**Kick-off: driverless panel carrier**

Furniture plants still move stacks of boards between saws, edgebanders and drills by hand truck. We want a low autonomous mobile robot that fetches a stack, carries it and sets it down without a driver. We plan 50 a year.

**Load.** 1,200 kg, up to 1.6 m high, its centre within 75 mm of the carrier's middle.

**Transfer stands (existing).**
- Legs 930 mm apart.
- Two bearers along the way of travel, 700 mm apart, underside at 500 mm and top at 600 mm above the floor.
- The empty carrier passes at least 20 mm below the stack, then raises it at least 20 mm clear within 3 s.
- A raised stack must not sink if power fails.

**Travel.**
- 0.9 m/s laden, stopping within 0.6 m.
- It turns on the spot in a 1.7 m aisle.
- Floors have 10 mm dips, and it must keep its grip in them, full or empty.

**Supply.** 48 V, at most 1,400 W continuous. Two hours of laden travel between visits to the plants' inductive floor pads.

**Mass.** At most 260 kg without load, for the plants' lifting gear.

**Safety.** ISO 3691-4. People must be detected on all sides. Staff must be able to push a stopped, empty carrier clear.

**Environment.** Indoors, with wood dust and chips on the floor.

**Cost.** €30,000 a unit in parts and labour, and €20,000 for all tooling.

We are a sheet-metal and machine-building shop. We have no machine that can face a welded frame of this size, and at 50 a year nobody will pay for hard moulds or press tools.

---

**What the load asks**

The carrier will weigh about 230 kg, so laden it is 1,430 kg, or 14.0 kN. The lift raises the stack and some 38 kg of its own frame: 1,238 × 9.81 = 12.1 kN. I design for a stop at 1.5 m/s². With the stack 75 mm off centre, that stop puts about 5.1 kN on one lifting corner, against 3.0 kN centred and at rest.

**Decisions**

1. **Keep grip at any load: bogies.** Two drive wheels at mid-length turn the carrier on the spot, with castors at the ends.
   - Rigidly mounted drive wheels would hang free in a 10 mm dip.
   - Springs could press them down. But 1.8 kN a wheel, right when laden, makes 3.6 kN, and the empty carrier weighs only 2.3 kN, so it would rise off its castors.
   - I therefore link each drive wheel to a front castor by a rocker, which shares the load by lever. The pivot is 290 mm ahead of the axle. With the castors trailing, a drive wheel gets 13.6 kN × 557/847 × 177/467 / 2 = 1.7 kN, or about 1.8 kN with the bogie's own weight.
   - A 10 mm dip uses about 1.5° of the 2° swing.

2. **Place the pivot against tipping.** The 190 kg on the pivots balances the rated load up to 290 + 190 × 290/1,200 = 336 mm ahead of the middle. With the load's centre 1.5 m high, a stop shifts it by 1.5/9.81 × 1.5 m = 230 mm. About 110 mm remains. Beyond that the nose settles on a buffer spring over each front castor.

3. **Drive.** Each 200 mm wheel has a 600 W servo motor and a 30:1 gearbox.
   - Speed is 100 rpm, or 1.05 m/s.
   - Rated torque is 1.9 × 30 × 0.94 = 53.6 N m. At 3 % rolling resistance the wheels need 21 N m each.
   - The stop takes 1,430 × 1.5 × 0.1 / 2 = 107 N m a wheel, against 149 N m peak.
   - The wheel bolts to the gearbox's output flange and runs on its bearings, rated for 4 kN radial, so there is no second shaft to align.

4. **Lift on four screws with one motor.**
   - A scissor that starts at 10° needs 12.1/tan 10° = 69 kN of thrust, and fills the space that drives and battery need.
   - Four motors add three servos and amplifiers, which the cost aim speaks against.
   - One motor, an 8:1 gearbox and a toothed belt turn four 25 × 5 ball screws. They lift 15 kN at 31 mm/s.
   - The belt alone must not hold a load, so each screw has a spring-applied 5 N m brake. The worst corner runs back with 5.1 kN × 5 mm/2π × 0.9 = 3.7 N m.

5. **Let the lift find its own line.** We can't face the welded frames, so nothing may depend on their flatness. The lift frame rests on each nut through a 5 mm polyurethane rubber seat. Shoulder screws stop the nut turning but leave it 1 mm of float. Four 25 mm hardened posts take most of the side load. Their self-aligning bearings are tightened where they lie.

6. **Fit the stand.** The body is 840 mm wide and 453 mm high over its caps. Four legs pass through the lids to a 620 mm wide deck, which runs between the bearers. The deck is slotted aluminium profile under plywood and a rubber mat, 573 mm high when lowered and 633 mm when raised.

7. **Chassis as a welded tub.** An 8 mm S355 base plate carries everything. Folded 2.5 mm walls and two cross ribs stiffen it. Four lightening windows save 4 × 23,500 mm² × 8 mm of steel, or 5.9 kg. Thin covers close them again.

8. **See all round.** A scanner at each end can't see the flanks, because the tub hides half the round from each. Diagonal corner scanners would need the space of the guide posts. I use four, one on each face. Two-band safety edges, two stop buttons and a two-channel safety controller complete the stop circuit. A spring-return key opens only the wheel brakes, for pushing.

9. **Keep the floor's dust out.** A hood covers the drives and an arch each wheel, so belt, screws and electrics stand in a tub that is shut toward the floor. The nuts have wipers.

10. **Covers without hard tools.** Injection moulds can't fit €20,000. Corners, noses and end lids are thermoformed ABS; the plainer covers are cut flat and bent hot.

**Making**

- Laser cut, and bent where needed: base plate, ribs and rockers in S355; walls, bumper beams, brackets and lift yokes in S235; hood, arches, wells and tray in aluminium 5052. Most bends are simple channels, hats and pans; the corners of walls and bumper beams are rolled.
- Welded, then drilled or reamed through jigs: chassis, bogie forks and lift frame. Weld shrinkage then doesn't shift those holes.
- Turned: bearing blocks, wheel hubs, bush tubes, pivot pins and post caps.
- Sawn: deck profiles, lift ties and castor risers.
- Polyurethane rubber tyres are cured on their hubs in a simple mould.
- Bought: motors, gearboxes, brakes, castors, screws, pulleys, belt, bearings, scanners, safety edges, battery, charger and controls.

**Cables**

All control units sit on one tray above the drives. The wheel motors' leads pass through grommets in the hood, with a long bend that takes up the rockers' travel. Clips on the tray's rim keep most other leads off belt and lift frame. No cable goes to the deck.

**Assembly and service**

1. Weld, ream and coat the chassis; fit rear castors, buffers and safety edges.
2. Build each bogie on the bench; dowel it and fix it with four screws from below. It comes out the same way for a new tyre.
3. Fit charger, battery, scanners and dust guards.
4. Set in the screw jacks, lift drive, belt, brake pillars and posts.
5. Fit the tray and plug in the harness.
6. Lower the lift frame onto the nuts; tighten the guide bearings.
7. Fit covers and lids, then the deck with four screws from above.

**Check against the brief**

- 1,200 kg: met by the lift, 15 kN against 12.1 kN. Deck frame, rockers and base plate are still to be calculated for it.
- 1.6 m stack, 75 mm off centre: met, about 110 mm in a full stop.
- Stand: met. Width 840 in 930 mm, body 453 under 500 mm, deck 620 between 700 mm. It passes 27 mm below the stack and raises it 33 mm, less about 9 mm of sag at worst.
- Lift time: met, about 2.2 s with ramps.
- Load held without power: met, 5 N m against 3.7 N m.
- Speed: met nose first, 1.05 m/s.
- Stopping in 0.6 m: to be tested. The 1.5 m/s² ramp takes 0.27 m once the scanners have responded, and needs friction of about 0.6. Wood dust may leave less: that has to be measured first, and tyre compound or ramp changed if so. Reversing with a tall stack 75 mm to the rear, the same ramp would need about 1.1, so the safety controller holds all reversing, laden or empty, to 0.5 m/s and a ramp of 1.0 m/s². Such a stop shifts the load's centre by 153 mm and leaves the drive wheels (11.8 × 329 + 1.9 × 532) / 847 × 177/467 + 0.2 = 2.4 kN for a braking force of 1.4 kN, again a friction of about 0.6; the ramp takes 0.13 m. The test has to confirm both limits. Slow reversing costs time when backing out of a stand; longer trips go nose first. Whether 0.5 m/s will do in reverse is still to be asked of the buyer.
- Turning: 1,523 mm circle, met for the carrier itself; the buyer has yet to give the stack's length and width, which may sweep more. Swinging the castors round may take 410 of the 630 N m that the tyres give at a friction of 0.6, so laden turning is to be tested.
- 10 mm dips: met in the rockers' travel, about 13 mm at the worst castor position. The rear castors are fixed to the chassis, so the load that a drive wheel loses when one of them alone is in a dip has to be worked out.
- 1,400 W: met by estimate, about 0.65 kW travelling, and much the same lifting.
- Two hours: to be tested. 48 V × 40 Ah / 0.65 kW gives about 3 h.
- Mass: to be weighed. The limit is 260 kg; the pieces add up to about 230 kg.
- ISO 3691-4: to be assessed. Scanners cover all four sides.
- Pushing clear: provided for by the release key; effort to be tested.
- Dust: to be tested. The screws have no bellows.
- Cost: not costed. Parts and labour must be priced against €30,000, and moulds and jigs against €20,000, before release. One lift motor, sheet parts and thermoformed covers help to meet both.

**Trade-offs and open points**

- Changing the battery means taking off the deck, two lids and the rear lid bow.
- The bumper's lower edge is closest to its limit: about 220 of 235 MPa under the drives' full 3 kN push, an estimate still to be tested. That margin is too thin for an estimate, so this point stays open: beam and welds need a full stress calculation, and sheet thicker than 2 mm if they fail it.
- Some like-for-like leads share a plug, so each is tried at commissioning. A swap in a later repair could leave the way ahead unwatched or let the release key open a screw brake, so coding pins let the plugs of scanners, wheel encoders and brakes fit only their own sockets on the safety controller and the interface board. At the other end the four scanners' sockets are alike, and so are the two wheel motors', so after work on these leads each scanner and each wheel's direction is tried again. That alone doesn't remove the hazard: these sockets must be coded too, or get leads that reach only their own.

design.py (build123d, millimetres) builds the pieces and their assembly, and ends with product, the parts list, where each made piece names the folder of its shop programs. Its other words: bodies: what moves as one, the first standing still; joins: how the copies of a body hold; joints: a tree, each at 0 in the pose drawn; stops: copies that meet at the end of a range; couples: gears, screws, belts and cables; rolls: how it runs on the floor; cables: drawn only; order: each copy with the way it comes from, and how far; show: about six seconds of the product at work; along: threaded on before the wire is fixed; bends: pressed aside as the other moves; carries: the load of its use; yearly: how many are made in a year; spec: the ratings, loads, sizes and flows of such a product; drives: what moves each axis; tools: tool points with their payload. Part 1 of 5:

FILE: design.py
"""Panel-carrying autonomous mobile robot: two drive wheels on bogies, four castors, and a deck on four belt-driven ball screws."""

import functools
import math

from build123d import *


LOW = (Align.CENTER, Align.CENTER, Align.MIN)
HIGH = (Align.CENTER, Align.CENTER, Align.MAX)
UP, DOWN, FRONT, BACK, LEFT, RIGHT = (0, 0, 1), (0, 0, -1), (1, 0, 0), (-1, 0, 0), (0, 1, 0), (0, -1, 0)
SIDES = (1, -1)
ENDS = (0, 180)  # the rear is the front, turned half round
QUARTERS = [(1, 1), (1, -1), (-1, 1), (-1, -1)]

# Shell. Every outline in plan is a rectangle rounded about the same four corner axes; r counts from them.
CORNER_X, CORNER_Y = 555, 280
HEM_Z, RECESS_Z, BELT_LINE_Z, CREASE_Z, TOP_Z = 185, 295, 350, 402, 450
HEM_R, BELT_LINE_R, CREASE_R = 131, 127, 108
SEAM_X, SEAM = 330, 2
COVER_T, CORNER_SHEET, NOSE_SHEET, SHELF_R, COVER_HOLE_D, GLUE_GAP = 3, 6, 4, 66, 6, 0.1
SKIRT = [(HEM_R - 5, HEM_Z), (HEM_R, HEM_Z + 6), (BELT_LINE_R, BELT_LINE_Z), (CREASE_R, CREASE_Z - SEAM)]
# The corners' three stepped hollows: foot z, floor r at the foot and at the crease, side edge x and end edge y at the foot and at the crease.
HOLLOWS = [(207, 121, 116, (598, 430), (300, 150)), (250, 112, 107, (566, 434), (318, 150)), (336, 102, 98, (530, 470), (315, 225))]
HOLLOW_RAMP, LEDGE_H, TRIM_R, RIDGE_R = 0.6, 8, 8, (5, 2.5)
SIDE_RECESS = [(386, RECESS_Z), (438, HEM_Z + 12), (470, HEM_Z)]  # x, z
END_WINDOW = [(126, RECESS_Z), (200, HEM_Z + 10), (215, HEM_Z)]  # y, z
LID = [(112, CREASE_Z), (111, CREASE_Z + 16), (80, TOP_Z)]
LID_ROUNDS = (12, 25)
LID_SHEET, LID_T, LID_HOLE_D = 4, 3.2, 6  # the sheet thins as it is drawn
NOSE_Y, NOSE_X, NOSE_EDGE_R, NOSE_DRAFT = 125, 639, 7, 3
NOSE = [(NOSE_X, TOP_Z - 2), (675, CREASE_Z + 4), (689, BELT_LINE_Z), (685, RECESS_Z)]  # x, z
NOSE_PANEL_W, NOSE_PANEL_DEEP = 216, 5
LIGHT, LIGHT_STUB, LIGHT_HOLE, LIGHT_TAPE = (196, 20, 4), (7, 14), 8, 0.15  # the signal light in that panel
CAP_X, CAP_Y, CAP_D, CAP_H = 580, 295, 44, 3
BUMPER_R, BEAM_R, BAND_H, BAND_Z = 140, 105, 54, (28, 85)
BAND = [(BEAM_R, 0), (BEAM_R + 16, 0), (BUMPER_R, 8), (BUMPER_R, BAND_H - 8), (BEAM_R + 16, BAND_H), (BEAM_R, BAND_H)]
STOP_X, STOP_Z, STOP_DISC_D = -340, 205, 76
KEY_X, KEY_Z = 40, 243
SIDE_SCANNER_X, SIDE_SCANNER_Y, SIDE_SCANNER_Z = -40, 370, 175  # on the right; the left one is turned half round
ISOLATOR_X, ISOLATOR_Z, SOUNDER_X = -235, 215, 130  # in the left recess
SERVICE_X, SERVICE_Z, SERVICE_L, SERVICE_H, SERVICE_T, SERVICE_PITCH = 195, 205, 104, 80, 1.5, (44, 36)
PANEL_HOLE = 22.3  # IEC 60947-5-1 operator hole

# Deck
PROFILE, DECK_L, DECK_W, DECK_Z = 45, 1080, 620, 555
LEG_X, LEG_Y, LEG_PLAY, RAIL_CAP_T = (DECK_L - PROFILE) / 2, (DECK_W - PROFILE) / 2, 2.5, 3
SLOT_W, SLOT_LIP, SLOT_DEEP, SLOT_ROOM, CORE_D = 10.2, 4.5, 13.5, 20, 8.5  # series 45 profile, slot 10
INNER_RAIL_Y, KEY_HOLE_D, CORE_TAP, DECK_SINK_D = 90, 8, 30, 17
RAIL_Z, LONG_RAIL_L, END_RAIL_L = DECK_Z - PROFILE / 2, DECK_L - 2 * PROFILE, DECK_W - 2 * RAIL_CAP_T
LONG_RAIL_Y = (LEG_Y, -LEG_Y, INNER_RAIL_Y, -INNER_RAIL_Y)
BOARD_L, BOARD_W, BOARD_T, MAT_T = 1000, 560, 15, 3
BOARD_SINK_D = 2.24 * 6  # ISO 10642 M6
BOARD_SCREWS = [(x, side * INNER_RAIL_Y) for x in (-300, 0, 300) for side in SIDES]
PANEL_T = 18  # the cargo, from the bottom up: length, width, x, y, colour
CARGO = [(770, 530, 5, 15, "#b39b74"), (590, 350, 5, 70, "#b8a98c"), (520, 280, 0, 25, "#8f8c80"), (450, 340, -35, 30, "#c9c6bd"),
         (560, 260, 15, 70, "#3c403e"), (400, 260, -20, 30, "#2e302e"), (510, 330, -15, 10, "#666a5c"), (320, 250, -40, 60, "#5a4038"),
         (300, 270, -10, 30, "#77777a"), (260, 220, 0, 40, "#26262a"), (700, 330, -15, 90, "#6c6f60"), (290, 280, 25, 10, "#b99f78")]

# Chassis
BASE_Z, BASE_T, BEAM_T, WALL_T, WALL_R, FLANGE_R = 140, 8, 2, 2.5, 65, 95
BASE_UNDER, WALL_X, WALL_Y = BASE_Z - BASE_T, CORNER_X + WALL_R, CORNER_Y + WALL_R
SIDE_FLANGE_X, END_FLANGE_Y, FLANGE_ROOT = 540, (10, 265), RECESS_Z - 9
WALL_TABS, TAB_L, TAB_H, TAB_PLAY, TAB_SLOT_W = (-450, 450), 40, 5, 0.3, 7
BOW_W, BOW_T, BOW_R, BOW_LIP, BOW_SCREW_X, COVER_SCREW_Y, LID_SCREW_Y = 60, 2, 3, 12, 15, 362, 230
CORNER_SCREWS, NOSE_SCREWS = [(510, COVER_SCREW_Y), (637, 240)], [(632, 80), (632, -80)]
BAND_RAIL_T, BAND_RAIL_H, BAND_SCREW_X, BAND_SCREW_Y, BAND_LEAD_X, BAND_LEAD_Y, BAND_LEAD_HOLE, BEAM_HOLE, BEAM_BORE = 10, 24, (60, 480), 150, 138, 320, 16, 12, 8
BEAM_FLANGE, BEAM_ROOT, BEAM_FLANGE_X, BEAM_FLANGE_Y = 25, BAND_Z[0] + 7, 545, 270
GUSSET_T, GUSSET_W, GUSSET_SNIPE, GUSSET_X, GUSSET_Y = 3, 40, 4, (105, 315, 525), (85, 255)
RIB_X, RIB_T, RIB_H, RIB_END_H, RIB_TAB_Y, RIB_CLIP_Y, RIB_CLIP_Z = (183, 445), 6, 40, 28, 215, 120, 165
WINDOW, WINDOW_R, WINDOW_LAP, BASE_WINDOWS = (270, 90), 30, 8, [(507, 0, 90), (-507, 0, 90), (-305, 270, 0), (-305, -270, 0)]  # lightening: x, y, turn
DRIVE_BAY_X, DRIVE_BAY_Y, WHEEL_BAY_Y = (-148, 125), 195, (217, 335)
GUARD_T, GUARD_X, GUARD_FOOT_X, GUARD_SCREW_X = 1.5, 109, 127, 119  # hood and wheel arches keep the floor's dust out of the tub
HOOD_Y, HOOD_Z, HOOD_SCREW_Y, ARCH_Y, ARCH_Z, ARCH_SCREW_Y = 253.5, 182, 230, (254, 340), 224, 295
POWER_GROMMET, SIGNAL_GROMMET = ((-88, -10), 12, 8), ((-64, -125), 20, 15)  # in the hood: place, hole, bore
CASTOR_D, CASTOR_W, CASTOR_GAP, CASTOR_TRAIL, CASTOR_H, CASTOR_PLATE, CASTOR_HOLES = 80, 32, 14, 45, 107, (110, 135, 8), (80, 105)  # twin wheels, which roll round as it swivels
WELL_X, WELL_L, WELL_W, WELL_FLOOR, WELL_T, WELL_RIM, WELL_SCREW_X, WELL_SCREW_Y = 300, 204, 364, 45, 2, 210, 70, 199
BATTERY, CHARGER, PICKUP, CHARGER_SCREWS, PICKUP_LEAD_Y = (200, 360, 165), (150, 180, 70), (180, 330, 20), (120, 204), -145
STRAP_W, PAD, PAD_GAP = 60, (50, 300, 6), 4  # the strap squeezes its foam pad by a third
STRAP_UNDER = WELL_FLOOR + WELL_T + BATTERY[2] + PAD_GAP
SCANNER_X, SCANNER_Z, SCANNER, SCANNER_SCREWS = 640, 150, (80, 80, 95), (56, 30)
SCANNER_PLUG_Y, SCANNER_PLUG_Z, SCANNER_SCREW_Z, SCANNER_FOOT_X, SCANNER_FOOT_Y = 12, 235, 207, 575, 30
SCANNER_PLUG_HOLE, SCANNER_PLAY, SCANNER_AIM, SIDE_BRACKET_Z = 18, 4, 2, (160, 280)

# Servo motor and gearboxes. Along their axis w counts from the gearbox's mounting face.
MOTOR_SQUARE, MOTOR_SPIGOT, MOTOR_PCD, MOTOR_SHAFT, MOTOR_SHAFT_L = 80, 70, 90, 19, 35  # 80 mm servo flange
MOTOR_L, BRAKE_D, BRAKE_L, ENCODER_D, ENCODER_L, REAR_SHAFT = 72, 76, 32, 46, 16, 10
GEAR_SQUARE, GEAR_SPIGOT, GEAR_PCD, GEAR_SHAFT, GEAR_SHAFT_L, GEAR_COLLAR = 90, 80, 100, 20, 40, 5
WHEEL_GEAR_L, WHEEL_RATIO, LIFT_GEAR_L, LIFT_RATIO = 100, 30, 94, 8
MOTOR_NM, MOTOR_PEAK_NM, MOTOR_RPM, GEAR_YIELD = 1.9, 5.3, 3000, 0.94
KEY_W, KEY_L, KEY_SEAT, KEYWAY_R = 6, 32, 6.5, 12.8  # DIN 6885 on a 20 mm shaft
MOTOR_PLUG_W = {"power": -30, "brake": -98, "encoder": -112}  # from the motor's face
MOTOR_PLUG_X, MOTOR_PLUG_Y = 25, 52

# Wheel drive and bogie
WHEEL_D, WHEEL_W, TRACK, RIM_D, RIM_T, RIM_PROUD = 200, 60, 584, 160, 8, 2
AXLE_Z, WHEEL_W0 = WHEEL_D / 2, 24
GEAR_Y = TRACK / 2 - WHEEL_W / 2 - WHEEL_W0
# The wheel is bolted to the gearbox's output flange, and runs on that gearbox's pair of taper roller bearings alone.
MOUNT_D, MOUNT_T, MOUNT_PCD, MOUNT_SPIGOT, MOUNT_NOSE = 118, 8, 109, 90, 23
BEARING_ID, BEARING_OD, BEARING_B, BEARING_W, SEAL_OD, SEAL_B = 45, 68, 15, (-16, 0), 80, 7  # 32909
OUTPUT_D, OUTPUT_W, OUTPUT_TAP, HUB_PCD = 63, 30, 12, 50  # ISO 9409-1 flange, size 50
WEB_W, WEB_T, HUB_BORE = OUTPUT_W - 3, 10, 32
# Each rocker is a bogie: it links a drive wheel to a front castor, and shares its load between them by lever, whatever the payload.
# Laden, a drive wheel bears 1.8 kN, a front castor 2.8 kN and a rear one 2.4 kN. The wheel follows the floor 14 mm up or down.
# The pivot lies so far forward that the rear castors stay down with the rated load 340 mm ahead of the middle, or 110 mm with the tallest stack in a protective stop.
ROCKER_T, PIVOT_X, PIVOT_Y, PIVOT_Z, SWING = 20, 290, 262, 70, 2
ROCKER_Y, ROCKER_BOSS_R, ROCKER_NOSE_X, ROCKER_HEEL_X, ROCKER_CHIN_Z = GEAR_Y + ROCKER_T / 2, 65, 455, 412, 84
ROCKER_TAPER_X, ROCKER_TAPER, ROCKER_NECK_R = 250, 13, 30
PAD_T, PAD_TONGUE_X, PAD_TONGUE_W, PAD_TAB_X, PAD_HOLE_D = 12, 356, 44, 400, 62
PIN_D, PIN_PLAY, TUBE_D, TUBE_L, BUSH_D, BUSH_L, BUSH_FLANGE = 20, 0.04, 38, 60, 23, 15, 1.5
LUG_W, LUG_T, LUG_BELOW, LUG_GAP = 56, 10, 22, TUBE_L + 2 * BUSH_FLANGE + 0.8
PIVOT_PLATE, PIVOT_SCREW_PITCH, DOWEL_Y, DOWEL_D, DOWEL_L, DOWEL_PLAY = (120, 106, 10), (96, 48), 297, 8, 16, 0.03
DIAMOND_LAND, DIAMOND_W, DIAMOND_TIGHT = 1.2, 6, 0.02  # its shank is p6
PIVOT_PLATE_UNDER = BASE_UNDER - PIVOT_PLATE[2]
BUFFER_ARM, BUFFER_D, BUFFER_H, BUFFER_STUD = 143, 30, 20, 20
# A polyurethane buffer spring hangs over each front castor. It is met only at the end of the swing, so the empty robot keeps its grip in a dip;
# there it carries a nose-heavy chassis on the front castors, with the pad still 2 mm under the base plate.
SPRING_Y, SPRING_D, SPRING_H, SPRING_STUD = 274, 50, 17, 10

# Lift
STROKE, OVERRUN, LEAD = 60, 3, 5
JACK_X, JACK_Y, SCREW_D, JOURNAL_D = 512, 215, 25, 20
BLOCK_D, BLOCK_H, BLOCK_FLANGE_D, BLOCK_FLANGE_T, BLOCK_PCD, BLOCK_PILOT, BLOCK_PILOT_L = 64, 52, 104, 9, 90, 56, 7.5
TAPER_OD, TAPER_T, TAPER_CUP, TAPER_SHOULDER = 47, 15.25, 12, (23, 27)  # 30204
PULLEY_TEETH, BELT_PITCH, BELT_W, PULLEY_HUB_D, PULLEY_HUB_L, PULLEY_FLANGE_T, PULLEY_FACE = 20, 10, 25, 30, 14, 1.5, 28  # T10
PULLEY_R, BELT_LAND, BELT_BACK, BELT_TOOTH = PULLEY_TEETH * BELT_PITCH / (2 * math.pi), 0.95, 1.05, 2.5
PULLEY_L, PULLEY_Z = PULLEY_HUB_L + 2 * PULLEY_FLANGE_T + PULLEY_FACE, BASE_Z + TAPER_SHOULDER[1] + TAPER_T
BELT_Z = PULLEY_Z + PULLEY_HUB_L + PULLEY_FLANGE_T + PULLEY_FACE / 2
HOLD_FLANGE_D, HOLD_FLANGE_T, HOLD_D, HOLD_H, HOLD_HUB_L, HOLD_PLUG_R, PILLAR_D, PILLAR_L = 100, 4, 78, 29, 20, 32, 10, 80
HOLD_Z, SCREW_KEY_L = BASE_Z + BLOCK_FLANGE_T + PILLAR_L, 50
LIFT_MOTOR_X, LIFT_MOTOR_Z, IDLER_DX, IDLER_Y, IDLER_D = 330, 246, 72, 164, 60
BRACKET_T, BRACKET_L, BRACKET_Y, BRACKET_SCREWS = 6, 210, (135, 288, 340), [(LIFT_MOTOR_X + dx, 328) for dx in (-80, 0, 80)]
YOKE_Z, YOKE_T, YOKE_W, YOKE_H, YOKE_L = 305, 5, 84, 50, 660
NUT_D, NUT_L, NUT_FLANGE_D, NUT_FLANGE_T, NUT_PCD = 40, 51, 62, 10, 51  # DIN 69051 nut
# The yoke rests on each nut through an elastic seat, which takes up the lean of screw and yoke and leaves the side loads to the guides.
# Four shoulder screws keep the nut from turning and the deck from lifting off. They clamp nothing: the nut floats so far to each side.
SEAT_D, SEAT_T, NUT_FLOAT = 66, 5, 1
SHOULDER_D, SHOULDER_L, SHOULDER_THREAD, SHOULDER_NECK, SHOULDER_HEAD = 6, SEAT_T + YOKE_T, (5, 9.5), (3.9, 2.4), (10, 4.5)  # ISO 7379
NUT_Z, YOKE_BORE, YOKE_NOTCH = YOKE_Z - SEAT_T, NUT_D + 4 * NUT_FLOAT, SHOULDER_D + 2 * NUT_FLOAT
SCREW_TOP = NUT_Z - NUT_FLANGE_T + NUT_L + STROKE + OVERRUN
EAR_T, EAR_ROOT_X, EAR_W, GUIDE_H, GUIDE_BALL_D, GUIDE_FLANGE_T, GUIDE_PITCH, GUIDE_FLOAT, GUIDE_PLAY = 10, 530, 82, 22, 36, 8, 64, 4, 0.08
GUIDE_WASHER = (6.4, 17, 3)  # DIN 6340
POST_D, STOP_WASHER_T, POST_TOP = 25, 6, TOP_Z - LID_T
STAY_T, STAY_CUT = YOKE_Z - EAR_T - OVERRUN - FLANGE_ROOT, 38
TIE, TIE_WALL, TIE_Y, TIE_Z = 30, 2, 310, 335
LEG_L = DECK_Z - PROFILE - YOKE_Z - YOKE_T
SWITCH, SWITCH_Z, SWITCH_SET = (40, 16, 26), (322, 408), 6

# Electrics tray
TRAY_X, TRAY_Y, TRAY_Z, TRAY_T, TRAY_R, TRAY_RIM_Z, TRAY_POSTS = (-187, 212), 278, 253, 3, 4, 275, [(145, 120), (145, -68), (-168, 108), (-168, -108)]
CLIP_Z, CLIP_W, CLIP_T, CLIP_SCREW = 267, 10, 1.2, 8  # nylon P-clip; its screw lies so far beside the cable
DIN_X, DIN_L, DIN_H, DIN_SCREW_Y = -115, 540, 7.5, (-200, 0, 200)  # EN 60715 rail, 35 x 7.5
ROW_X, AMPLIFIER_Y, PCB_Y, COMPUTER_Y, PLUG_L = 122, (225, 155, 85), -8, -165, 10
AMPLIFIER_SCREWS, COMPUTER_SCREWS = [(-50, 29), (50, -29)], [(sx * 50, sy * 91) for sx, sy in QUARTERS]
PCB_L, PCB_W, PCB_T, PCB_CORNER_R, PCB_LIFT, PCB_HOLES = 140, 100, 1.6, 3, 10, [(sx * 64, sy * 44) for sx, sy in QUARTERS]
PCB_JACKS = {"bus": (-51, 40), "screw brake 3": (-34, 40), "screw brake 4": (-17, 40), "left brake": (0, 40), "right brake": (17, 40), "screw brake 1": (34, 40), "screw brake 2": (51, 40),
             "supply": (-51, -40), "computer": (-34, -40), "key": (-17, -40), "release 1": (0, -40), "lower": (17, -40), "upper": (34, -40), "sounder": (51, -40),
             "release 2": (60, -28), "release watch": (-60, -29), "brake feed 1": (-60, -14), "brake feed 2": (-60, 8), "front light": (60, -12), "rear light": (60, 6)}
RISER_Y = {"power": 94, "brake": 26, "encoder": 12}  # where the wheel motors' leads rise through the tray
GROMMET_Y = [side * y for side in SIDES for y in (RISER_Y["power"], (RISER_Y["brake"] + RISER_Y["encoder"]) / 2)]
# Bought units: their case, and where the plugs and terminals sit on it.
UNITS = {
    "Isolator": ((64, 45, 64), {"in +": (-21, 0, 64), "in -": (-7, 0, 64), "out +": (7, 0, 64), "out -": (21, 0, 64)}),
    "Breaker": ((90, 36, 70), {"in +": (-45, -9, 25), "in -": (-45, 9, 25), "out +": (45, -9, 25), "out -": (45, 9, 25), "tap": (45, -6, 56)}),
    "Charge breaker": ((90, 36, 70), {"+": (-45, 9, 56), "-": (-45, -9, 56), "charger": (25, 0, 70)}),
    "Precharge unit": ((90, 23, 85), {"front": (45, 0, 45), "back": (-45, 0, 45), "coil": (45, 0, 72)}),
    "Contactor": ((90, 54, 85), {"front": (45, 0, 25), "back": (-45, 0, 25), "front tap": (45, 0, 45), "back tap": (-45, 0, 45), "coil": (45, 0, 72)}),
    "Fuse block": ((90, 72, 60), {"+": (45, 0, 25), "-": (45, -20, 25), "1": (45, 14, 42), "2": (45, 0, 42), "3": (45, -14, 42)}),
    "Converter": ((90, 55, 100), {"in": (45, 14, 54), "safety": (45, -18, 84), "router": (45, -6, 92), "computer": (45, 6, 30), "amplifiers": (45, -14, 14), "board": (45, 18, 80), "remote": (0, 0, 100)}),
    "Safety controller": ((90, 100, 100), {
        "supply": (45, 40, 84), "precharge": (45, 1, 72), "coil 1": (45, 14, 72), "coil 2": (45, 27, 72), "brake feed 1": (45, -12, 87), "brake feed 2": (45, 1, 87), "release watch": (45, -25, 87),
        "amp 1": (45, -12, 62), "amp 2": (45, -25, 62), "amp 3": (45, -38, 62),
        "left stop": (-33, 40, 100), "rear scanner": (-33, 0, 100), "right stop": (-33, -40, 100), "edge 3": (-15, 40, 100), "edge 4": (-15, 25, 100), "network": (-10, -10, 100),
        "left scanner": (12, 40, 100), "right scanner": (12, -40, 100), "left encoder": (33, 40, 100), "right encoder": (33, 25, 100), "front scanner": (33, 8, 100),
        "reset": (33, -8, 100), "edge 1": (33, -24, 100), "edge 2": (33, -40, 100)}),
    "Router": ((90, 60, 100), {"supply": (45, 8, 92), "computer": (45, 8, 40), "safety": (-10, 8, 100), "service": (30, 8, 100),
                               "front scan": (45, -20, 93.5), "rear scan": (-45, 13, 70), "right scan": (45, -8, 66), "left scan": (45, -20, 14)}),
    "Amplifier": ((130, 45, 95), {"supply": (-65, 0, 49.5), "safe": (-65, 0, 69.5), "bus in": (-65, -10, 86), "bus out": (-65, 10, 86), "logic in": (-65, -10, 21.5), "logic out": (-65, 10, 21.5),
                                  "motor": (25, 0, 95), "encoder": (-25, 0, 95)}),
    "Computer": ((140, 170, 60), {"supply": (-70, 45, 37.5), "network": (-70, -15, 47.5), "board": (-70, 70, 47.5), "battery": (-55, -55, 60), "charger": (55, 75, 60)}),
    "Battery": (BATTERY, {"+": (44, 150, 165), "-": (58, 150, 165), "data": (58, -150, 165), "charge +": (-58, 150, 165), "charge -": (-44, 150, 165)}),
    "Charger": (CHARGER, {"pick-up": (0, -70, 70), "battery": (-50, 0, 70), "socket": (40, -70, 70), "data": (-20, -40, 70)}),
}
DIN_Y = {"Charge breaker": 252, "Breaker": 215, "Precharge unit": 182, "Contactor 1": 140, "Contactor 2": 75, "Fuse block": 8, "Converter": -62, "Safety controller": -150, "Router": -238}
HANDLE_X, HANDLE_L, HANDLE_H, HANDLE_D = 65, 130, 42, 10  # the battery's two bow handles

# Standard parts
RING_TIGHT = 0.03  # interference of the taper bearings' cups in aluminium (N7)
PITCH = {3: 0.5, 4: 0.7, 5: 0.8, 6: 1, 8: 1.25, 10: 1.5, 12: 1.75}
CLEAR = {3: 3.4, 4: 4.5, 5: 5.5, 6: 6.6, 8: 9, 10: 11, 12: 13}
CAP_HEADS = {3: (5.5, 2.5), 4: (7, 3), 5: (8.5, 4), 6: (10, 5), 8: (13, 6), 10: (16, 8), 12: (18, 10)}  # ISO 4762: head, key
BUTTON_HEADS = {4: (7.6, 2.2, 2.5), 5: (9.5, 2.75, 3), 10: (17.5, 5.5, 6)}  # ISO 7380: head, height, key
HEX = {8: (13, 5.3, 6.8, 2.4), 10: (16, 6.4, 8.4, 3)}  # across flats, ISO 4017 head, ISO 4032 nut, ISO 7040 ring
CLINCH = {4: (5.4, 7.9), 5: (6.4, 8.7)}  # shank, body
CIRCLIPS = {20: (19, 1.2, 2.6, 4)}  # DIN 471: groove, thickness, width, lug


# ---------------------------------------------------------------- features that many pieces share

def plan(r, mode=Mode.ADD):
    """The outline in plan that lies r outside the four corner axes."""
    RectangleRounded(2 * (CORNER_X + r), 2 * (CORNER_Y + r), r, mode=mode)


def ring_of(pcd, count, start=45):
    return [(pcd / 2 * math.cos(a), pcd / 2 * math.sin(a)) for a in (math.radians(start + 360 * k / count) for k in range(count))]


def grid_of(pitch, centre=(0, 0)):
    return [(centre[0] + sx * pitch[0] / 2, centre[1] + sy * pitch[1] / 2) for sx, sy in QUARTERS]


def facing(point, way):
    """The place at a point whose z points one way."""
    return Plane(point, z_dir=way).location


def rod(d, z0, z1, at=((0, 0),), mode=Mode.ADD):
    with Locations(*[(x, y, z0) for x, y in at]):
        Cylinder(d / 2, z1 - z0, align=LOW, mode=mode)


def bore(d, z0, z1, at=((0, 0),)):
    rod(d, z0, z1, at, Mode.SUBTRACT)


def holes(d, at):
    """Round holes in a sketch."""
    with Locations(*at):
        Circle(d / 2, mode=Mode.SUBTRACT)


def cross_holes(d, length, at, way):
    with Locations(*[facing(point, way) for point in at]):
        Cylinder(d / 2, length, mode=Mode.SUBTRACT)


def lead_in(piece, size, *rims):
    """Chamfers on the round edges of these diameters and heights."""
    edges = piece.edges().filter_by(GeomType.CIRCLE)
    chamfer([e for e in edges for d, z in rims if abs(2 * e.radius - d) < 0.01 and (e.arc_center - Vector(0, 0, z)).length < 0.01], size)


def round_off(sketch, radius, *corners):
    fillet([sketch.vertices().sort_by_distance((*corner, 0))[0] for corner in corners], radius)


def sheet_section(line, t, r):
    """The section of a bent sheet, from the corners of its middle line, its thickness and the inner radius."""
    points = [Vector(p) for p in line]
    ways = [(b - a).normalized() for a, b in zip(points, points[1:])]
    turns = list(zip([ways[0], *ways], [*ways, ways[-1]]))
    mitres = [Vector(0, 0, 1).cross(a + b) * (t / 2 / (1 + a.dot(b))) for a, b in turns]
    with BuildSketch() as section:
        Polygon(*[p - m for p, m in zip(points, mitres)], *[p + m for p, m in zip(points, mitres)][::-1], align=None)
        for p, m, (a, b) in list(zip(points, mitres, turns))[1:-1]:
            inward = m if a.cross(b).Z > 0 else -m
            fillet(section.vertices().sort_by_distance(p + inward)[0], r)
            fillet(section.vertices().sort_by_distance(p - inward)[0], r + t)
    return section.sketch


def keyway(z0, z1, w=KEY_W, to=KEYWAY_R):
    """A hub's keyway, toward +x."""
    with Locations((0, 0, z0)):
        Box(to, w, z1 - z0, align=(Align.MIN, Align.CENTER, Align.MIN), mode=Mode.SUBTRACT)


def key_seat(z, length):
    """A shaft's keyway, toward +x."""
    with BuildSketch(Plane((KEY_SEAT, 0, z), (0, 0, 1), (1, 0, 0))) as seat:
        SlotOverall(length, KEY_W)
    extrude(seat.sketch, KEY_W, mode=Mode.SUBTRACT)


def hex_socket(key, top, deep):
    with BuildSketch(Plane.XY.offset(top)) as socket:
        RegularPolygon(key / 2, 6, major_radius=False)
    extrude(socket.sketch, -deep, mode=Mode.SUBTRACT)


# ---------------------------------------------------------------- standard parts

@functools.cache
def make_cap_screw(d, length):
    head, key = CAP_HEADS[d]
    with BuildPart() as screw:
        rod(d, -length, 0)
        rod(head, 0, d)
        lead_in(screw, 0.1 * d, (d, -length), (head, d))
        hex_socket(key, d, 0.55 * d)
    return screw.part


@functools.cache
def make_button_screw(d, length):
    head, high, key = BUTTON_HEADS[d]
    with BuildPart() as screw:
        with BuildSketch(Plane.XZ):
            Polygon((0, -length), (0.4 * d, -length), (d / 2, 0.1 * d - length), (d / 2, 0), (head / 2, 0), (head / 2, 0.15 * high), (0.4 * head, 0.55 * high), (0.22 * head, high), (0, high), align=None)
        revolve(axis=Axis.Z)
        hex_socket(key, high, 0.6 * high)
    return screw.part


@functools.cache
def make_board_screw():
    with BuildPart() as screw:  # ISO 10642 M6 x 25
        rod(6, -25, 0)
        Cone(3, BOARD_SINK_D / 2, BOARD_SINK_D / 2 - 3, align=HIGH)
        hex_socket(4, 0, 2.5)
    return screw.part


@functools.cache
def make_hex_bolt(d, length):
    flats, head, _, _ = HEX[d]
    with BuildPart() as bolt:
        with BuildSketch():
            RegularPolygon(flats / 2, 6, major_radius=False)
        extrude(amount=head)
        rod(d, -length, 0)
        lead_in(bolt, 0.6, (d, -length))
    return bolt.part


@functools.cache
def make_hex_nut(d, locking=False):
    flats, _, high, ring = HEX[d]
    with BuildPart() as nut:
        with BuildSketch():
            RegularPolygon(flats / 2, 6, major_radius=False)
        extrude(amount=high)
        if locking:
            with Locations((0, 0, high)):
                Cone(0.47 * flats, 0.4 * flats, ring, align=LOW)
        bore(d, 0, high + ring)
    return nut.part


@functools.cache
def make_set_screw(d, length):
    with BuildPart() as screw:  # ISO 4026
        rod(d, -length, 0)
        hex_socket(d / 2, 0, d / 2)
    return screw.part


@functools.cache
def make_shoulder_screw():
    (d, length), (neck, neck_l), (head, high) = SHOULDER_THREAD, SHOULDER_NECK, SHOULDER_HEAD
    with BuildPart() as screw:
        rod(d, -length, -neck_l)
        rod(neck, -neck_l, 0)
        rod(SHOULDER_D, 0, SHOULDER_L)
        rod(head, SHOULDER_L, SHOULDER_L + high)
        lead_in(screw, 0.4, (d, -length), (head, SHOULDER_L + high))
        hex_socket(3, SHOULDER_L + high, 2.4)
    return screw.part


@functools.cache
def make_ring(inside, outside, high):
    """A washer, a bearing's ring or a stand-off."""
    with BuildPart() as ring:
        rod(outside, 0, high)
        bore(inside, 0, high)
    return ring.part


@functools.cache
def make_clinch_nut(d):
    shank, body = CLINCH[d]
    with BuildPart() as nut:
        rod(body, 0, 2)
        rod(shank, -0.9, 0)
        bore(d, -1, 2)
    return nut.part


@functools.cache
def make_circlip(d):
    groove, t, wide, lug = CIRCLIPS[d]
    with BuildPart() as clip:
        with BuildSketch():
            with Locations((0, 0.2 * wide)):
                Circle(groove / 2 + 0.8 * wide)
            Rectangle(3.4 * lug, groove / 2 + 0.8 * lug, align=(Align.CENTER, Align.MAX))
            Circle(groove / 2 + lug, mode=Mode.INTERSECT)
            Circle(groove / 2, mode=Mode.SUBTRACT)
            Rectangle(0.9 * lug, groove, align=(Align.CENTER, Align.MAX), mode=Mode.SUBTRACT)
        extrude(amount=t)
    return clip.part


@functools.cache
def make_shaft_seal(shaft, outside):
    a, b = shaft / 2, outside / 2
    with BuildPart() as seal:
        with BuildSketch(Plane.XZ):
            Polygon((a + 1.5, 0), (b, 0), (b, SEAL_B), (b - 2, SEAL_B), (b - 2, 2), (a + 3, 2), (a + 3, SEAL_B - 1), (a + 1, SEAL_B - 1), (a, SEAL_B - 2), (a, SEAL_B - 2.5), align=None)
        revolve(axis=Axis.Z)
    return seal.part


@functools.cache
def make_sealing_cap():
    with BuildPart() as cap:
        rod(TAPER_OD, 0, SEAL_B)
        bore(TAPER_OD - 4, 2, SEAL_B)
        lead_in(cap, 0.6, (TAPER_OD, 0), (TAPER_OD, SEAL_B))
    return cap.part


@functools.cache
def make_bush():
    with BuildPart() as bush:
        rod(BUSH_D, -BUSH_L, 0)
        rod(30, 0, BUSH_FLANGE)
        bore(PIN_D + 0.02, -BUSH_L, BUSH_FLANGE)
    return bush.part


@functools.cache
def make_key(length):
    with BuildPart() as key:
        with BuildSketch():
            SlotOverall(length, KEY_W)
        extrude(amount=KEY_W)
    return key.part


@functools.cache
def make_dowel():
    with BuildPart() as dowel:  # ISO 2338
        rod(DOWEL_D, 0, DOWEL_L)
        lead_in(dowel, 0.8, (DOWEL_D, 0), (DOWEL_D, DOWEL_L))
    return dowel.part


@functools.cache
def make_diamond_dowel():
    """Its head touches the hole only toward +y and -y, so the pitch to the round dowel may be off."""
    half = [(DIAMOND_LAND / 2, -DOWEL_D / 2), (DIAMOND_W / 2, 0), (DIAMOND_LAND / 2, DOWEL_D / 2)]
    with BuildPart() as dowel:
        rod(DOWEL_D + DIAMOND_TIGHT, 0, PIVOT_PLATE[2])
        lead_in(dowel, 0.8, (DOWEL_D + DIAMOND_TIGHT, 0))
        with BuildSketch(Plane.XY.offset(PIVOT_PLATE[2])):
            Circle(DOWEL_D / 2)
            Polygon(*half, *[(-x, -y) for x, y in half], align=None, mode=Mode.INTERSECT)
        extrude(amount=DOWEL_L - PIVOT_PLATE[2])
    return dowel.part


@functools.cache
def make_grommet(hole, inside, panel, lip=2):
    with BuildPart() as grommet:
        rod(hole + 2 * lip, -panel - 2, 2)
        bore(2 * hole, -panel, 0)
        rod(hole, -panel, 0)
        bore(inside, -panel - 2, 2)
    return grommet.part


@functools.cache
def make_cable_clip(d):
    """It lies on z = 0, and holds a cable that runs along y."""
    middle = d / 2 + CLIP_T
    with BuildPart() as clip:
        with BuildSketch(Plane.XZ):
            with Locations((0, middle)):
                Circle(middle)
            with Locations((0.5, 0)):
                Rectangle(d / 2 + CLIP_SCREW + 4.5, 2 * CLIP_T, align=Align.MIN)
            holes(d, [(0, middle)])
        extrude(amount=CLIP_W / 2, both=True)
        bore(4.4, 0, 2 * CLIP_T, [(d / 2 + CLIP_SCREW, 0)])
    return clip.part


@functools.cache
def make_snap_bushing():
    r = BAND_LEAD_HOLE / 2
    with BuildPart() as bushing:
        with BuildSketch(Plane.XZ):
            Polygon((r - 1.5, 2), (r + 1.5, 2), (r + 1.5, 0), (r, 0), (r, -BASE_T), (r + 0.5, -BASE_T), (r - 0.5, -BASE_T - 4), (r - 1.5, -BASE_T - 4), align=None)
        revolve(axis=Axis.Z)
        with Locations((0, 0, -1)), PolarLocations(0, 2, angular_range=180):  # four springy fingers
            Box(3 * r, 2, 2 * BASE_T, align=HIGH, mode=Mode.SUBTRACT)
    return bushing.part


@functools.cache
def make_slot_nut():
    with BuildPart() as nut:
        with BuildSketch(Plane.YZ):
            Polygon((-7.5, 0), (-7.5, -5), (-5, -7.5), (5, -7.5), (7.5, -5), (7.5, 0), (4.85, 0), (4.85, 1.8), (-4.85, 1.8), (-4.85, 0), align=None)
        extrude(amount=11, both=True)
        bore(6, -8, 2)
    return nut.part


# ---------------------------------------------------------------- shell

def round_the_corner(section, x0=0, y0=0):
    """A quarter of the shell: a section drawn in r and z, carried along the side, round the corner and along the end."""
    with BuildPart() as quarter:
        at_end = Plane.XZ * section
        revolve(at_end, Axis.Z, 90)
        extrude(at_end, CORNER_Y - y0, dir=(0, -1, 0))
        extrude(Plane.YZ * section, CORNER_X - x0, dir=(-1, 0, 0))
        box = section.bounding_box()
        if box.min.X < 1:  # a section that reaches the axis is filled in between
            with Locations((0, 0, box.min.Y)):
                Box(CORNER_X - x0, CORNER_Y - y0, box.size.Y, align=(Align.MAX, Align.MAX, Align.MIN))
    return Pos(CORNER_X, CORNER_Y) * quarter.part


def round_the_end(section, x0):
    """The same along both sides and across the end."""
    left = round_the_corner(section, x0)
    with BuildPart() as half:
        add(left)
        mirror(about=Plane.XZ)
    return half.part


def section_to_axis(outline):
    """The face between an outline in r and z and the corner axis."""
    with BuildSketch() as section:
        Polygon((0, outline[0][1]), *outline, (0, outline[-1][1]), align=None)
    return section.sketch


def lid_section(inset, below=0):
    """The lid's shoulder in r and z, or the face that lies inset under it, run on downward by below."""
    (r0, z0), (r1, z1), (r2, z2) = LID
    run_on = 20 + below
    with BuildSketch() as section:
        Polygon((-20, z0 - run_on), (r0 + run_on * (r0 - r1) / (z1 - z0), z0 - run_on), (r1, z1), (r2, z2), (-20, z2), align=None)
        for corner, radius in zip(LID[1:], LID_ROUNDS):
            fillet(section.vertices().sort_by_distance((*corner, 0))[0], radius)
        if inset:
            offset(amount=-inset, kind=Kind.INTERSECTION)
        with Locations((0, z0 - below)):
            Rectangle(200, 200, align=(Align.MIN, Align.MIN), mode=Mode.INTERSECT)
    return section.sketch


def under(line, inset, run_on):
    """The line in r and z that lies inset under a rising line, run on at both ends."""
    points = [Vector(p) for p in line]
    ways = [(b - a).normalized() for a, b in zip(points, points[1:])]
    points[0], points[-1] = points[0] - ways[0] * run_on, points[-1] + ways[-1] * run_on
    return [tuple(p + Vector(0, 0, 1).cross(a + b) * (inset / (1 + a.dot(b))))[:2] for p, a, b in zip(points, [ways[0], *ways], [*ways, ways[-1]])]


def hollow_wedge(foot, side, end, inset):
    """What lies between a hollow's two slanted edges."""
    far, wires = 80, []
    leans = [(b - a) / (CREASE_Z - foot) for a, b in (side, end)]
    side_y, end_x = CORNER_Y + HEM_R, CORNER_X + HEM_R
    for z in (foot - 15, CREASE_Z + 30):
        x, y = (a + lean * (z - foot) - inset * math.hypot(1, HOLLOW_RAMP, lean) for (a, _), lean in zip((side, end), leans))
        meet_x = (x + HOLLOW_RAMP * (side_y - y - HOLLOW_RAMP * end_x)) / (1 - HOLLOW_RAMP**2)
        meet = (meet_x, y + HOLLOW_RAMP * (end_x - meet_x))
        corners = [meet, (end_x + far, y - HOLLOW_RAMP * far), (end_x + far, side_y + far), (x - HOLLOW_RAMP * far, side_y + far)]
        wires.append(Wire.make_polygon([(*corner, z) for corner in corners]))
    return Solid.make_loft(wires, ruled=True)


def ridges(body):
    """The sharp outward edges on a corner's skin."""
    skin = [face for face in body.faces() if face.normal_at().X + face.normal_at().Y > 0.1]
    found = []
    for edge in body.edges():
        normals = [face.normal_at(edge @ 0.5) for face in skin if edge in face.edges()]
        if len(normals) == 2 and normals[0].get_angle(normals[1]) > 5 and not body.is_inside(edge @ 0.5 + (normals[0] - normals[1]).normalized() * 0.3):
            found.append(edge)
    return found


@functools.cache
def skirt_body(inset):
    """A corner of the skirt as a solid that runs on past its trimmed edges, or with inset the room inside its wall."""
    with BuildPart() as body:
        add(round_the_corner(section_to_axis(under(SKIRT, inset, 22)), SEAM_X - 80, 0))
        for foot, r_foot, r_top, side, end in HOLLOWS:
            floor = under([(r_foot + 26, foot - LEDGE_H), (r_foot, foot + LEDGE_H), (r_top, CREASE_Z + 20)], inset, 12)
            core = round_the_corner(section_to_axis([(floor[0][0], foot - 30), *floor]))
            add(hollow_wedge(foot, side, end, inset) - core, mode=Mode.SUBTRACT)
        fillet(ridges(body.part), RIDGE_R[inset > 0])
    return body.part


def corner_cover_waste():
    """What is trimmed off a corner cover, seen from the side and from the end: beyond the seam, and in the recess or the window."""
    cuts = []
    for plane, seam, opening in ((Plane.XZ, SEAM_X, SIDE_RECESS), (Plane.YZ, NOSE_Y, END_WINDOW)):
        edge, low, high = seam + SEAM / 2, HEM_Z - 30, CREASE_Z + 15
        run_out = tuple(2 * b - a for a, b in zip(*opening[1:]))
        with BuildSketch() as cut:
            Polygon((seam - 35, low), (run_out[0], low), run_out, *opening[1::-1], *[(edge, RECESS_Z)] * (opening[0][0] > edge), (edge, high), (seam - 35, high), align=None)
            if opening[0][0] > edge:
                round_off(cut, TRIM_R, opening[0])
        cuts.append(plane * cut.sketch)
    return cuts


@functools.cache
def make_corner_cover_left():
    with BuildPart() as cover:
        add(skirt_body(0))
        with Locations((SEAM_X - 10, NOSE_Y - 10, HEM_Z)):
            Box(400, 400, CREASE_Z - SEAM - HEM_Z, align=Align.MIN, mode=Mode.INTERSECT)
        add(skirt_body(COVER_T), mode=Mode.SUBTRACT)
        for waste in corner_cover_waste():
            extrude(waste, 1000, both=True, mode=Mode.SUBTRACT)
    return cover.part


@functools.cache
def make_corner_cover_right():
    with BuildPart() as cover:
        add(mirror(make_corner_cover_left(), Plane.XZ, mode=Mode.PRIVATE))
    return cover.part


@functools.cache
def lid_body(inset, x0, below=0):
    """The lid from x0 to the end as a solid, or with inset the room under it."""
    return round_the_end(lid_section(inset, below), x0)


END_LID_SCREWS = [(SEAM_X + BOW_SCREW_X, side * LID_SCREW_Y) for side in SIDES]
MIDDLE_LID_SCREWS = [(sx * (SEAM_X - BOW_SCREW_X), sy * LID_SCREW_Y) for sx, sy in QUARTERS]


def end_lid_cutouts():
    """The notch for the nose, and the openings for legs, caps and screws."""
    with BuildSketch() as cutouts:
        with Locations((NOSE_X - SEAM, 0)):
            RectangleRounded(60, 2 * NOSE_Y + SEAM, 4.5, align=(Align.MIN, Align.CENTER))
        with Locations(*[(LEG_X, side * LEG_Y) for side in SIDES]):
            RectangleRounded(PROFILE + 2 * LEG_PLAY, PROFILE + 2 * LEG_PLAY, 5)
        with Locations(*[(CAP_X, side * CAP_Y) for side in SIDES]):
            Circle(6)
        with Locations(*END_LID_SCREWS):
            Circle(LID_HOLE_D / 2)
    return cutouts.sketch


@functools.cache
def make_end_lid():
    with BuildPart() as lid:
        add(lid_body(0, SEAM_X + SEAM / 2))
        add(lid_body(LID_T, SEAM_X - 10, 5), mode=Mode.SUBTRACT)
        extrude(end_lid_cutouts(), TOP_Z + 1, mode=Mode.SUBTRACT)
    return lid.part


def lid_across(inset, below=0):
    """The lid's section from side to side."""
    half = Pos(CORNER_Y, 0) * lid_section(inset, below)
    with BuildSketch() as section:
        add(half)
        with Locations((0, CREASE_Z - below)):
            Rectangle(CORNER_Y, TOP_Z - inset - CREASE_Z + below, align=(Align.MIN, Align.MIN))
        mirror(about=Plane.YZ)
    return Plane.YZ * section.sketch


def make_middle_lid():
    with BuildPart() as lid:
        extrude(lid_across(0), SEAM_X - SEAM / 2, both=True)
        extrude(lid_across(LID_T, 5), SEAM_X, both=True, mode=Mode.SUBTRACT)
        bore(LID_HOLE_D, CREASE_Z, TOP_Z, MIDDLE_LID_SCREWS)
    return lid.part


@functools.cache
def make_side_cover():
    half_t = COVER_T / 2
    shelf = RECESS_Z + half_t
    line = [(SHELF_R, shelf), (BELT_LINE_R + 1 - half_t, shelf), (BELT_LINE_R - half_t, BELT_LINE_Z), (CREASE_R - half_t, CREASE_Z - SEAM - 0.5)]
    with BuildPart() as cover:
        extrude(Plane.YZ * sheet_section([(CORNER_Y + r, z) for r, z in line], COVER_T, 4), SEAM_X - SEAM / 2, both=True)
        bore(COVER_HOLE_D, RECESS_Z, RECESS_Z + COVER_T, [(k * (SEAM_X - BOW_SCREW_X), COVER_SCREW_Y) for k in (-1, 0, 1)])
    return cover.part


BROW = [Vector(x, 0, z) for x, z in NOSE[:2]]
NOSE_SLOPE = Plane((BROW[0] + BROW[1]) / 2, LEFT, (BROW[1] - BROW[0]).cross(Vector(LEFT)))
NOSE_PANEL = NOSE_SLOPE.offset(-NOSE_PANEL_DEEP)


@functools.cache
def nose_body(inset):
    """The nose as a solid that runs on past its trimmed edges, or with inset the room inside its wall."""
    slope = NOSE_SLOPE.offset(-inset)
    line, back, half = under(NOSE[::-1], inset, 25), NOSE_X - 25, NOSE_Y - SEAM / 4 - inset
    with BuildPart() as body:
        with BuildSketch(Plane.XZ) as side:
            Polygon((back, line[0][1] - 5), *line, (back, line[-1][1] + 2), align=None)
            round_off(side, 15 - inset, *line[1:3])
        extrude(amount=NOSE_Y + 10, both=True)
        with BuildSketch():  # the cheeks' draft
            Polygon(*[(NOSE_X + dx, way * (half - dx * math.tan(math.radians(NOSE_DRAFT)))) for dx, way in ((-60, -1), (60, -1), (60, 1), (-60, 1))], align=None)
        extrude(amount=2 * TOP_Z, mode=Mode.INTERSECT)
        cheeks = [edge for face in body.faces() if abs(face.normal_at().Y) > 0.9 for edge in face.edges()]
        fillet([edge for edge in cheeks if edge.bounding_box().min.X > back + 0.1], NOSE_EDGE_R - inset)
        grown = 0.75 * inset
        with BuildSketch(slope.offset(-NOSE_PANEL_DEEP)):
            RectangleRounded(NOSE_PANEL_W - 12 + grown, 28 + grown, 3)
        with BuildSketch(slope.offset(1)):
            RectangleRounded(NOSE_PANEL_W + grown, 42 + grown, 8)
        loft(mode=Mode.SUBTRACT)
    return body.part


@functools.cache
def make_nose():
    with BuildPart() as nose:
        add(nose_body(0))
        with Locations((NOSE_X, 0, RECESS_Z + SEAM / 4)):
            Box(100, 400, 400, align=(Align.MIN, Align.CENTER, Align.MIN), mode=Mode.INTERSECT)
        add(nose_body(COVER_T), mode=Mode.SUBTRACT)
        cross_holes(LIGHT_HOLE, 4 * COVER_T, [NOSE_PANEL.origin], NOSE_PANEL.z_dir)  # for the light's lead
    return nose.part


@functools.cache
def make_signal_light():
    with BuildPart() as light:
        with BuildSketch():
            RectangleRounded(*LIGHT[:2], 3)
        extrude(amount=LIGHT[2])
        chamfer(light.edges().group_by(Axis.Z)[-1], 1.5)
        rod(LIGHT_STUB[0], -LIGHT_STUB[1], 0)
    return light.part


@functools.cache
def make_nose_floor():
    """It is glued into the nose, and screwed to the walls' flanges."""
    inside = section(nose_body(COVER_T + GLUE_GAP), Plane.XY.offset(RECESS_Z))
    with BuildPart() as floor:
        with BuildSketch():
            add(Pos(0, 0, -RECESS_Z) * inside)
            plan(SHELF_R, Mode.SUBTRACT)
            holes(COVER_HOLE_D, NOSE_SCREWS)
        extrude(amount=COVER_T)
    return floor.part


@functools.cache
def make_cover_rib():
    """It is glued into a corner cover, either way up, and screwed to the wall's flanges."""
    inside = section(skirt_body(COVER_T + GLUE_GAP), Plane.XY.offset(RECESS_Z + COVER_T))
    with BuildPart() as rib:
        with BuildSketch():
            add(Pos(0, 0, -RECESS_Z - COVER_T) * inside)
            with Locations((SEAM_X + SEAM / 2, NOSE_Y + SEAM / 2)):
                Rectangle(400, 400, align=Align.MIN, mode=Mode.INTERSECT)
            plan(SHELF_R, Mode.SUBTRACT)
            holes(COVER_HOLE_D, [(SEAM_X + BOW_SCREW_X, COVER_SCREW_Y), *CORNER_SCREWS])
        extrude(amount=COVER_T / 2, both=True)
    return rib.part

RECESS_SLANT = Vector(SIDE_RECESS[1][0] - SIDE_RECESS[0][0], 0, SIDE_RECESS[1][1] - SIDE_RECESS[0][1])


@functools.cache
def make_recess_cheek():
    """It lines an end of the side recess, from the cover in to the wall. Its x runs down the slant, its y is the robot's."""
    (r0, z0), (r1, z1) = SKIRT[1:3]
    top, foot = (CORNER_Y + r0 + (r1 - r0) * (z + COVER_T - z0) / (z1 - z0) - COVER_T - GLUE_GAP for _, z in SIDE_RECESS[:2])
    flange, length = CORNER_Y + FLANGE_R + 1, RECESS_SLANT.length
    with BuildPart() as cheek:
        with BuildSketch():
            Polygon((2, top), (2, flange), (8, flange), (8, WALL_Y + 1), (length, WALL_Y + 1), (length, foot), align=None)
        extrude(amount=COVER_T / 2, both=True)
    return cheek.part


BOW_NUTS = grid_of((2 * BOW_SCREW_X, 2 * LID_SCREW_Y))
SWITCH_SCREWS = [(dx, z) for z in SWITCH_Z for dx in (-12, 12)]


@functools.cache
def make_lid_bow():
    """It backs a seam and carries both lids; a lip along each edge stiffens it."""
    foot, top, y = RECESS_Z + COVER_T + BOW_T / 2, POST_TOP - BOW_T / 2, WALL_Y + BOW_T / 2
    tip, x, lip = CORNER_Y + FLANGE_R - 2, BOW_W / 2 + BOW_R + 1.5 * BOW_T, POST_TOP - BOW_LIP
    with BuildPart() as bow:
        extrude(Plane.YZ * sheet_section([(-tip, foot), (-y, foot), (-y, top), (y, top), (y, foot), (tip, foot)], BOW_T, BOW_R), BOW_W / 2, both=True)
        extrude(Plane.XZ * sheet_section([(-x, lip), (-x, top), (x, top), (x, lip)], BOW_T, BOW_R), WALL_Y - BOW_R - BOW_T, both=True)
        bore(CLEAR[5], RECESS_Z, foot + BOW_T, grid_of((2 * BOW_SCREW_X, 2 * COVER_SCREW_Y)))
        bore(CLINCH[5][0], top - BOW_T, POST_TOP, BOW_NUTS)
        with BuildSketch(Plane.XZ.offset(y)):  # slots, to set the limit switches
            with Locations(*SWITCH_SCREWS):
                SlotCenterToCenter(SWITCH_SET, CLEAR[4], rotation=90)
        extrude(amount=BOW_T, both=True, mode=Mode.SUBTRACT)
    return bow.part


CAP_PINS, CAP_PIN_D, CAP_STUD_L, CAP_RELIEF = ring_of(30, 2, 0), 3, 23, (7.6, 3)


@functools.cache
def make_post_cap():
    """It holds the lid down, and shuts the thread for a lifting eye."""
    with BuildPart() as cap:
        rod(CAP_D, 0, CAP_H)
        rod(10, -CAP_STUD_L, 0)
        bore(11, -CAP_RELIEF[1], 0)
        rod(CAP_RELIEF[0], -CAP_RELIEF[1], 0)  # the thread's relief
        lead_in(cap, 1, (CAP_D, CAP_H), (10, -CAP_STUD_L))
        bore(CAP_PIN_D, 0, CAP_H, CAP_PINS)  # for a pin spanner
    return cap.part


BAND_SCREWS = [*[((x, side * (CORNER_Y + BEAM_R)), (0, side, 0)) for x in BAND_SCREW_X for side in SIDES],
               *[((CORNER_X + BEAM_R, side * BAND_SCREW_Y), (1, 0, 0)) for side in SIDES]]
BAND_LEAD = (BAND_LEAD_X, -CORNER_Y - BEAM_R, BAND_H / 2)


def band_rail_section():
    with BuildSketch() as section:
        with Locations((BEAM_R, BAND_H / 2)):
            Rectangle(BAND_RAIL_T, BAND_RAIL_H, align=(Align.MIN, Align.CENTER))
    return section.sketch


@functools.cache
def make_edge_rubber():
    with BuildSketch() as section:
        Polygon(*BAND, align=None)
        round_off(section, 10, *BAND[1:5])
        add(band_rail_section(), mode=Mode.SUBTRACT)
        with Locations((BUMPER_R - 13, BAND_H / 2)):  # the switching chamber
            RectangleRounded(18, BAND_H - 20, 7, mode=Mode.SUBTRACT)
    with BuildPart() as rubber:
        add(round_the_end(section.sketch, SEAM / 4))
    return rubber.part


@functools.cache
def make_edge_rail():
    with BuildPart() as rail:
        add(round_the_end(band_rail_section(), SEAM / 4))
        for point, way in BAND_SCREWS:
            cross_holes(5, 2 * BAND_RAIL_T + 2, [(*point, BAND_H / 2)], way)
        cross_holes(BEAM_HOLE + 6, 6, [BAND_LEAD], (0, 1, 0))  # where its lead leaves
    return rail.part


def make_service_plate():
    with BuildPart() as plate:
        with BuildSketch():
            RectangleRounded(SERVICE_L, SERVICE_H, 6)
            holes(PANEL_HOLE, grid_of(SERVICE_PITCH))
        extrude(amount=SERVICE_T)
    return plate.part


def operator_body(collar_d, collar_h):
    """The collar and threaded barrel of a 22 mm panel device; the panel's front is z = 0."""
    with BuildPart() as body:
        rod(collar_d, 0, collar_h)
        fillet(body.edges().group_by(Axis.Z)[-1], 1.2)
        rod(22, -13, 0)
    return body.part


@functools.cache
def make_stop_body():
    with BuildPart() as body:
        add(operator_body(29.5, 11))
        bore(18.3, 5, 11)
    return body.part


@functools.cache
def make_stop_head():
    with BuildPart() as head:
        rod(30, 18, 32)
        fillet(head.edges().group_by(Axis.Z)[-1], 7)
        rod(18, 10, 18)
    return head.part


def make_key_switch():
    with BuildPart() as switch:
        add(operator_body(29.5, 12))
        rod(18, 12, 17)
        with Locations((0, 0, 17)):
            Box(2, 10, 12, mode=Mode.SUBTRACT)
    return switch.part


def make_release_switch():
    with BuildPart() as switch:
        add(operator_body(28, 9))
        rod(18, 9, 11)
        with Locations((0, 0, 11)):
            Box(2, 10, 12, mode=Mode.SUBTRACT)
    return switch.part


def make_push_button():
    with BuildPart() as button:
        add(operator_body(28, 9))
        bore(23, 6, 9)
        rod(22, 6, 8)
    return button.part


@functools.cache
def make_panel_socket():
    with BuildPart() as socket:
        add(operator_body(26, 4))
        rod(21, 4, 12)  # its dust cap
        lead_in(socket, 1.5, (21, 12))
    return socket.part


def make_sounder():
    with BuildPart() as sounder:
        add(operator_body(29.5, 14))
        bore(3, 11, 14, [(0, 0), *ring_of(14, 6)])
    return sounder.part


def make_isolator_handle():
    with BuildPart() as handle:
        add(operator_body(62, 12))
        with Locations((0, 0, 12)):
            Box(56, 14, 20, align=LOW)
        fillet(handle.edges().group_by(Axis.Z)[-1], 3)
        cross_holes(8, 14, [(18, 0, 22)], LEFT)  # for a padlock
    return handle.part


BLOCK_DEEP = 36


@functools.cache
def make_contact_block():
    """Fixing ring and terminals behind a 22 mm device; the panel's back is z = 0."""
    with BuildPart() as block:
        rod(29, -8, 0)
        with Locations((0, 0, -8)):
            Box(28, 28, BLOCK_DEEP - 8, align=HIGH)
        bore(22, -12, 0)
    return block.part


# ---------------------------------------------------------------- chassis

JACKS = [(sx * JACK_X, sy * JACK_Y) for sx, sy in QUARTERS]
POSTS = [(sx * CAP_X, sy * CAP_Y) for sx, sy in QUARTERS]
CASTORS = [(x, side * y) for x, y in ((JACK_X, ROCKER_Y), (-JACK_X, JACK_Y)) for side in SIDES]  # two on the bogies, two under the rear jacks
PAD_SCREWS, CASTOR_BOLTS = ([point for castor in pair for point in grid_of(CASTOR_HOLES, castor)] for pair in (CASTORS[:2], CASTORS[2:]))
JACK_TURNS = [math.degrees(math.atan2(sy, sx)) for sx, sy in QUARTERS]  # one of a block's three screws points to the corner, and the belt runs between it and the others
BLOCK_SCREWS = [(x + dx, y + dy) for (x, y), turn in zip(JACKS, JACK_TURNS) for dx, dy in ring_of(BLOCK_PCD, 3, turn)]
WELL_SCREWS = [point for side in SIDES for point in grid_of((2 * WELL_SCREW_X, 2 * WELL_SCREW_Y), (side * WELL_X, 0))]
STRAP_SCREWS = [(-WELL_X, side * WELL_SCREW_Y) for side in SIDES]
SCANNER_FEET = grid_of((2 * SCANNER_FOOT_X, 2 * SCANNER_FOOT_Y))
BUFFER_X = PIVOT_X - BUFFER_ARM
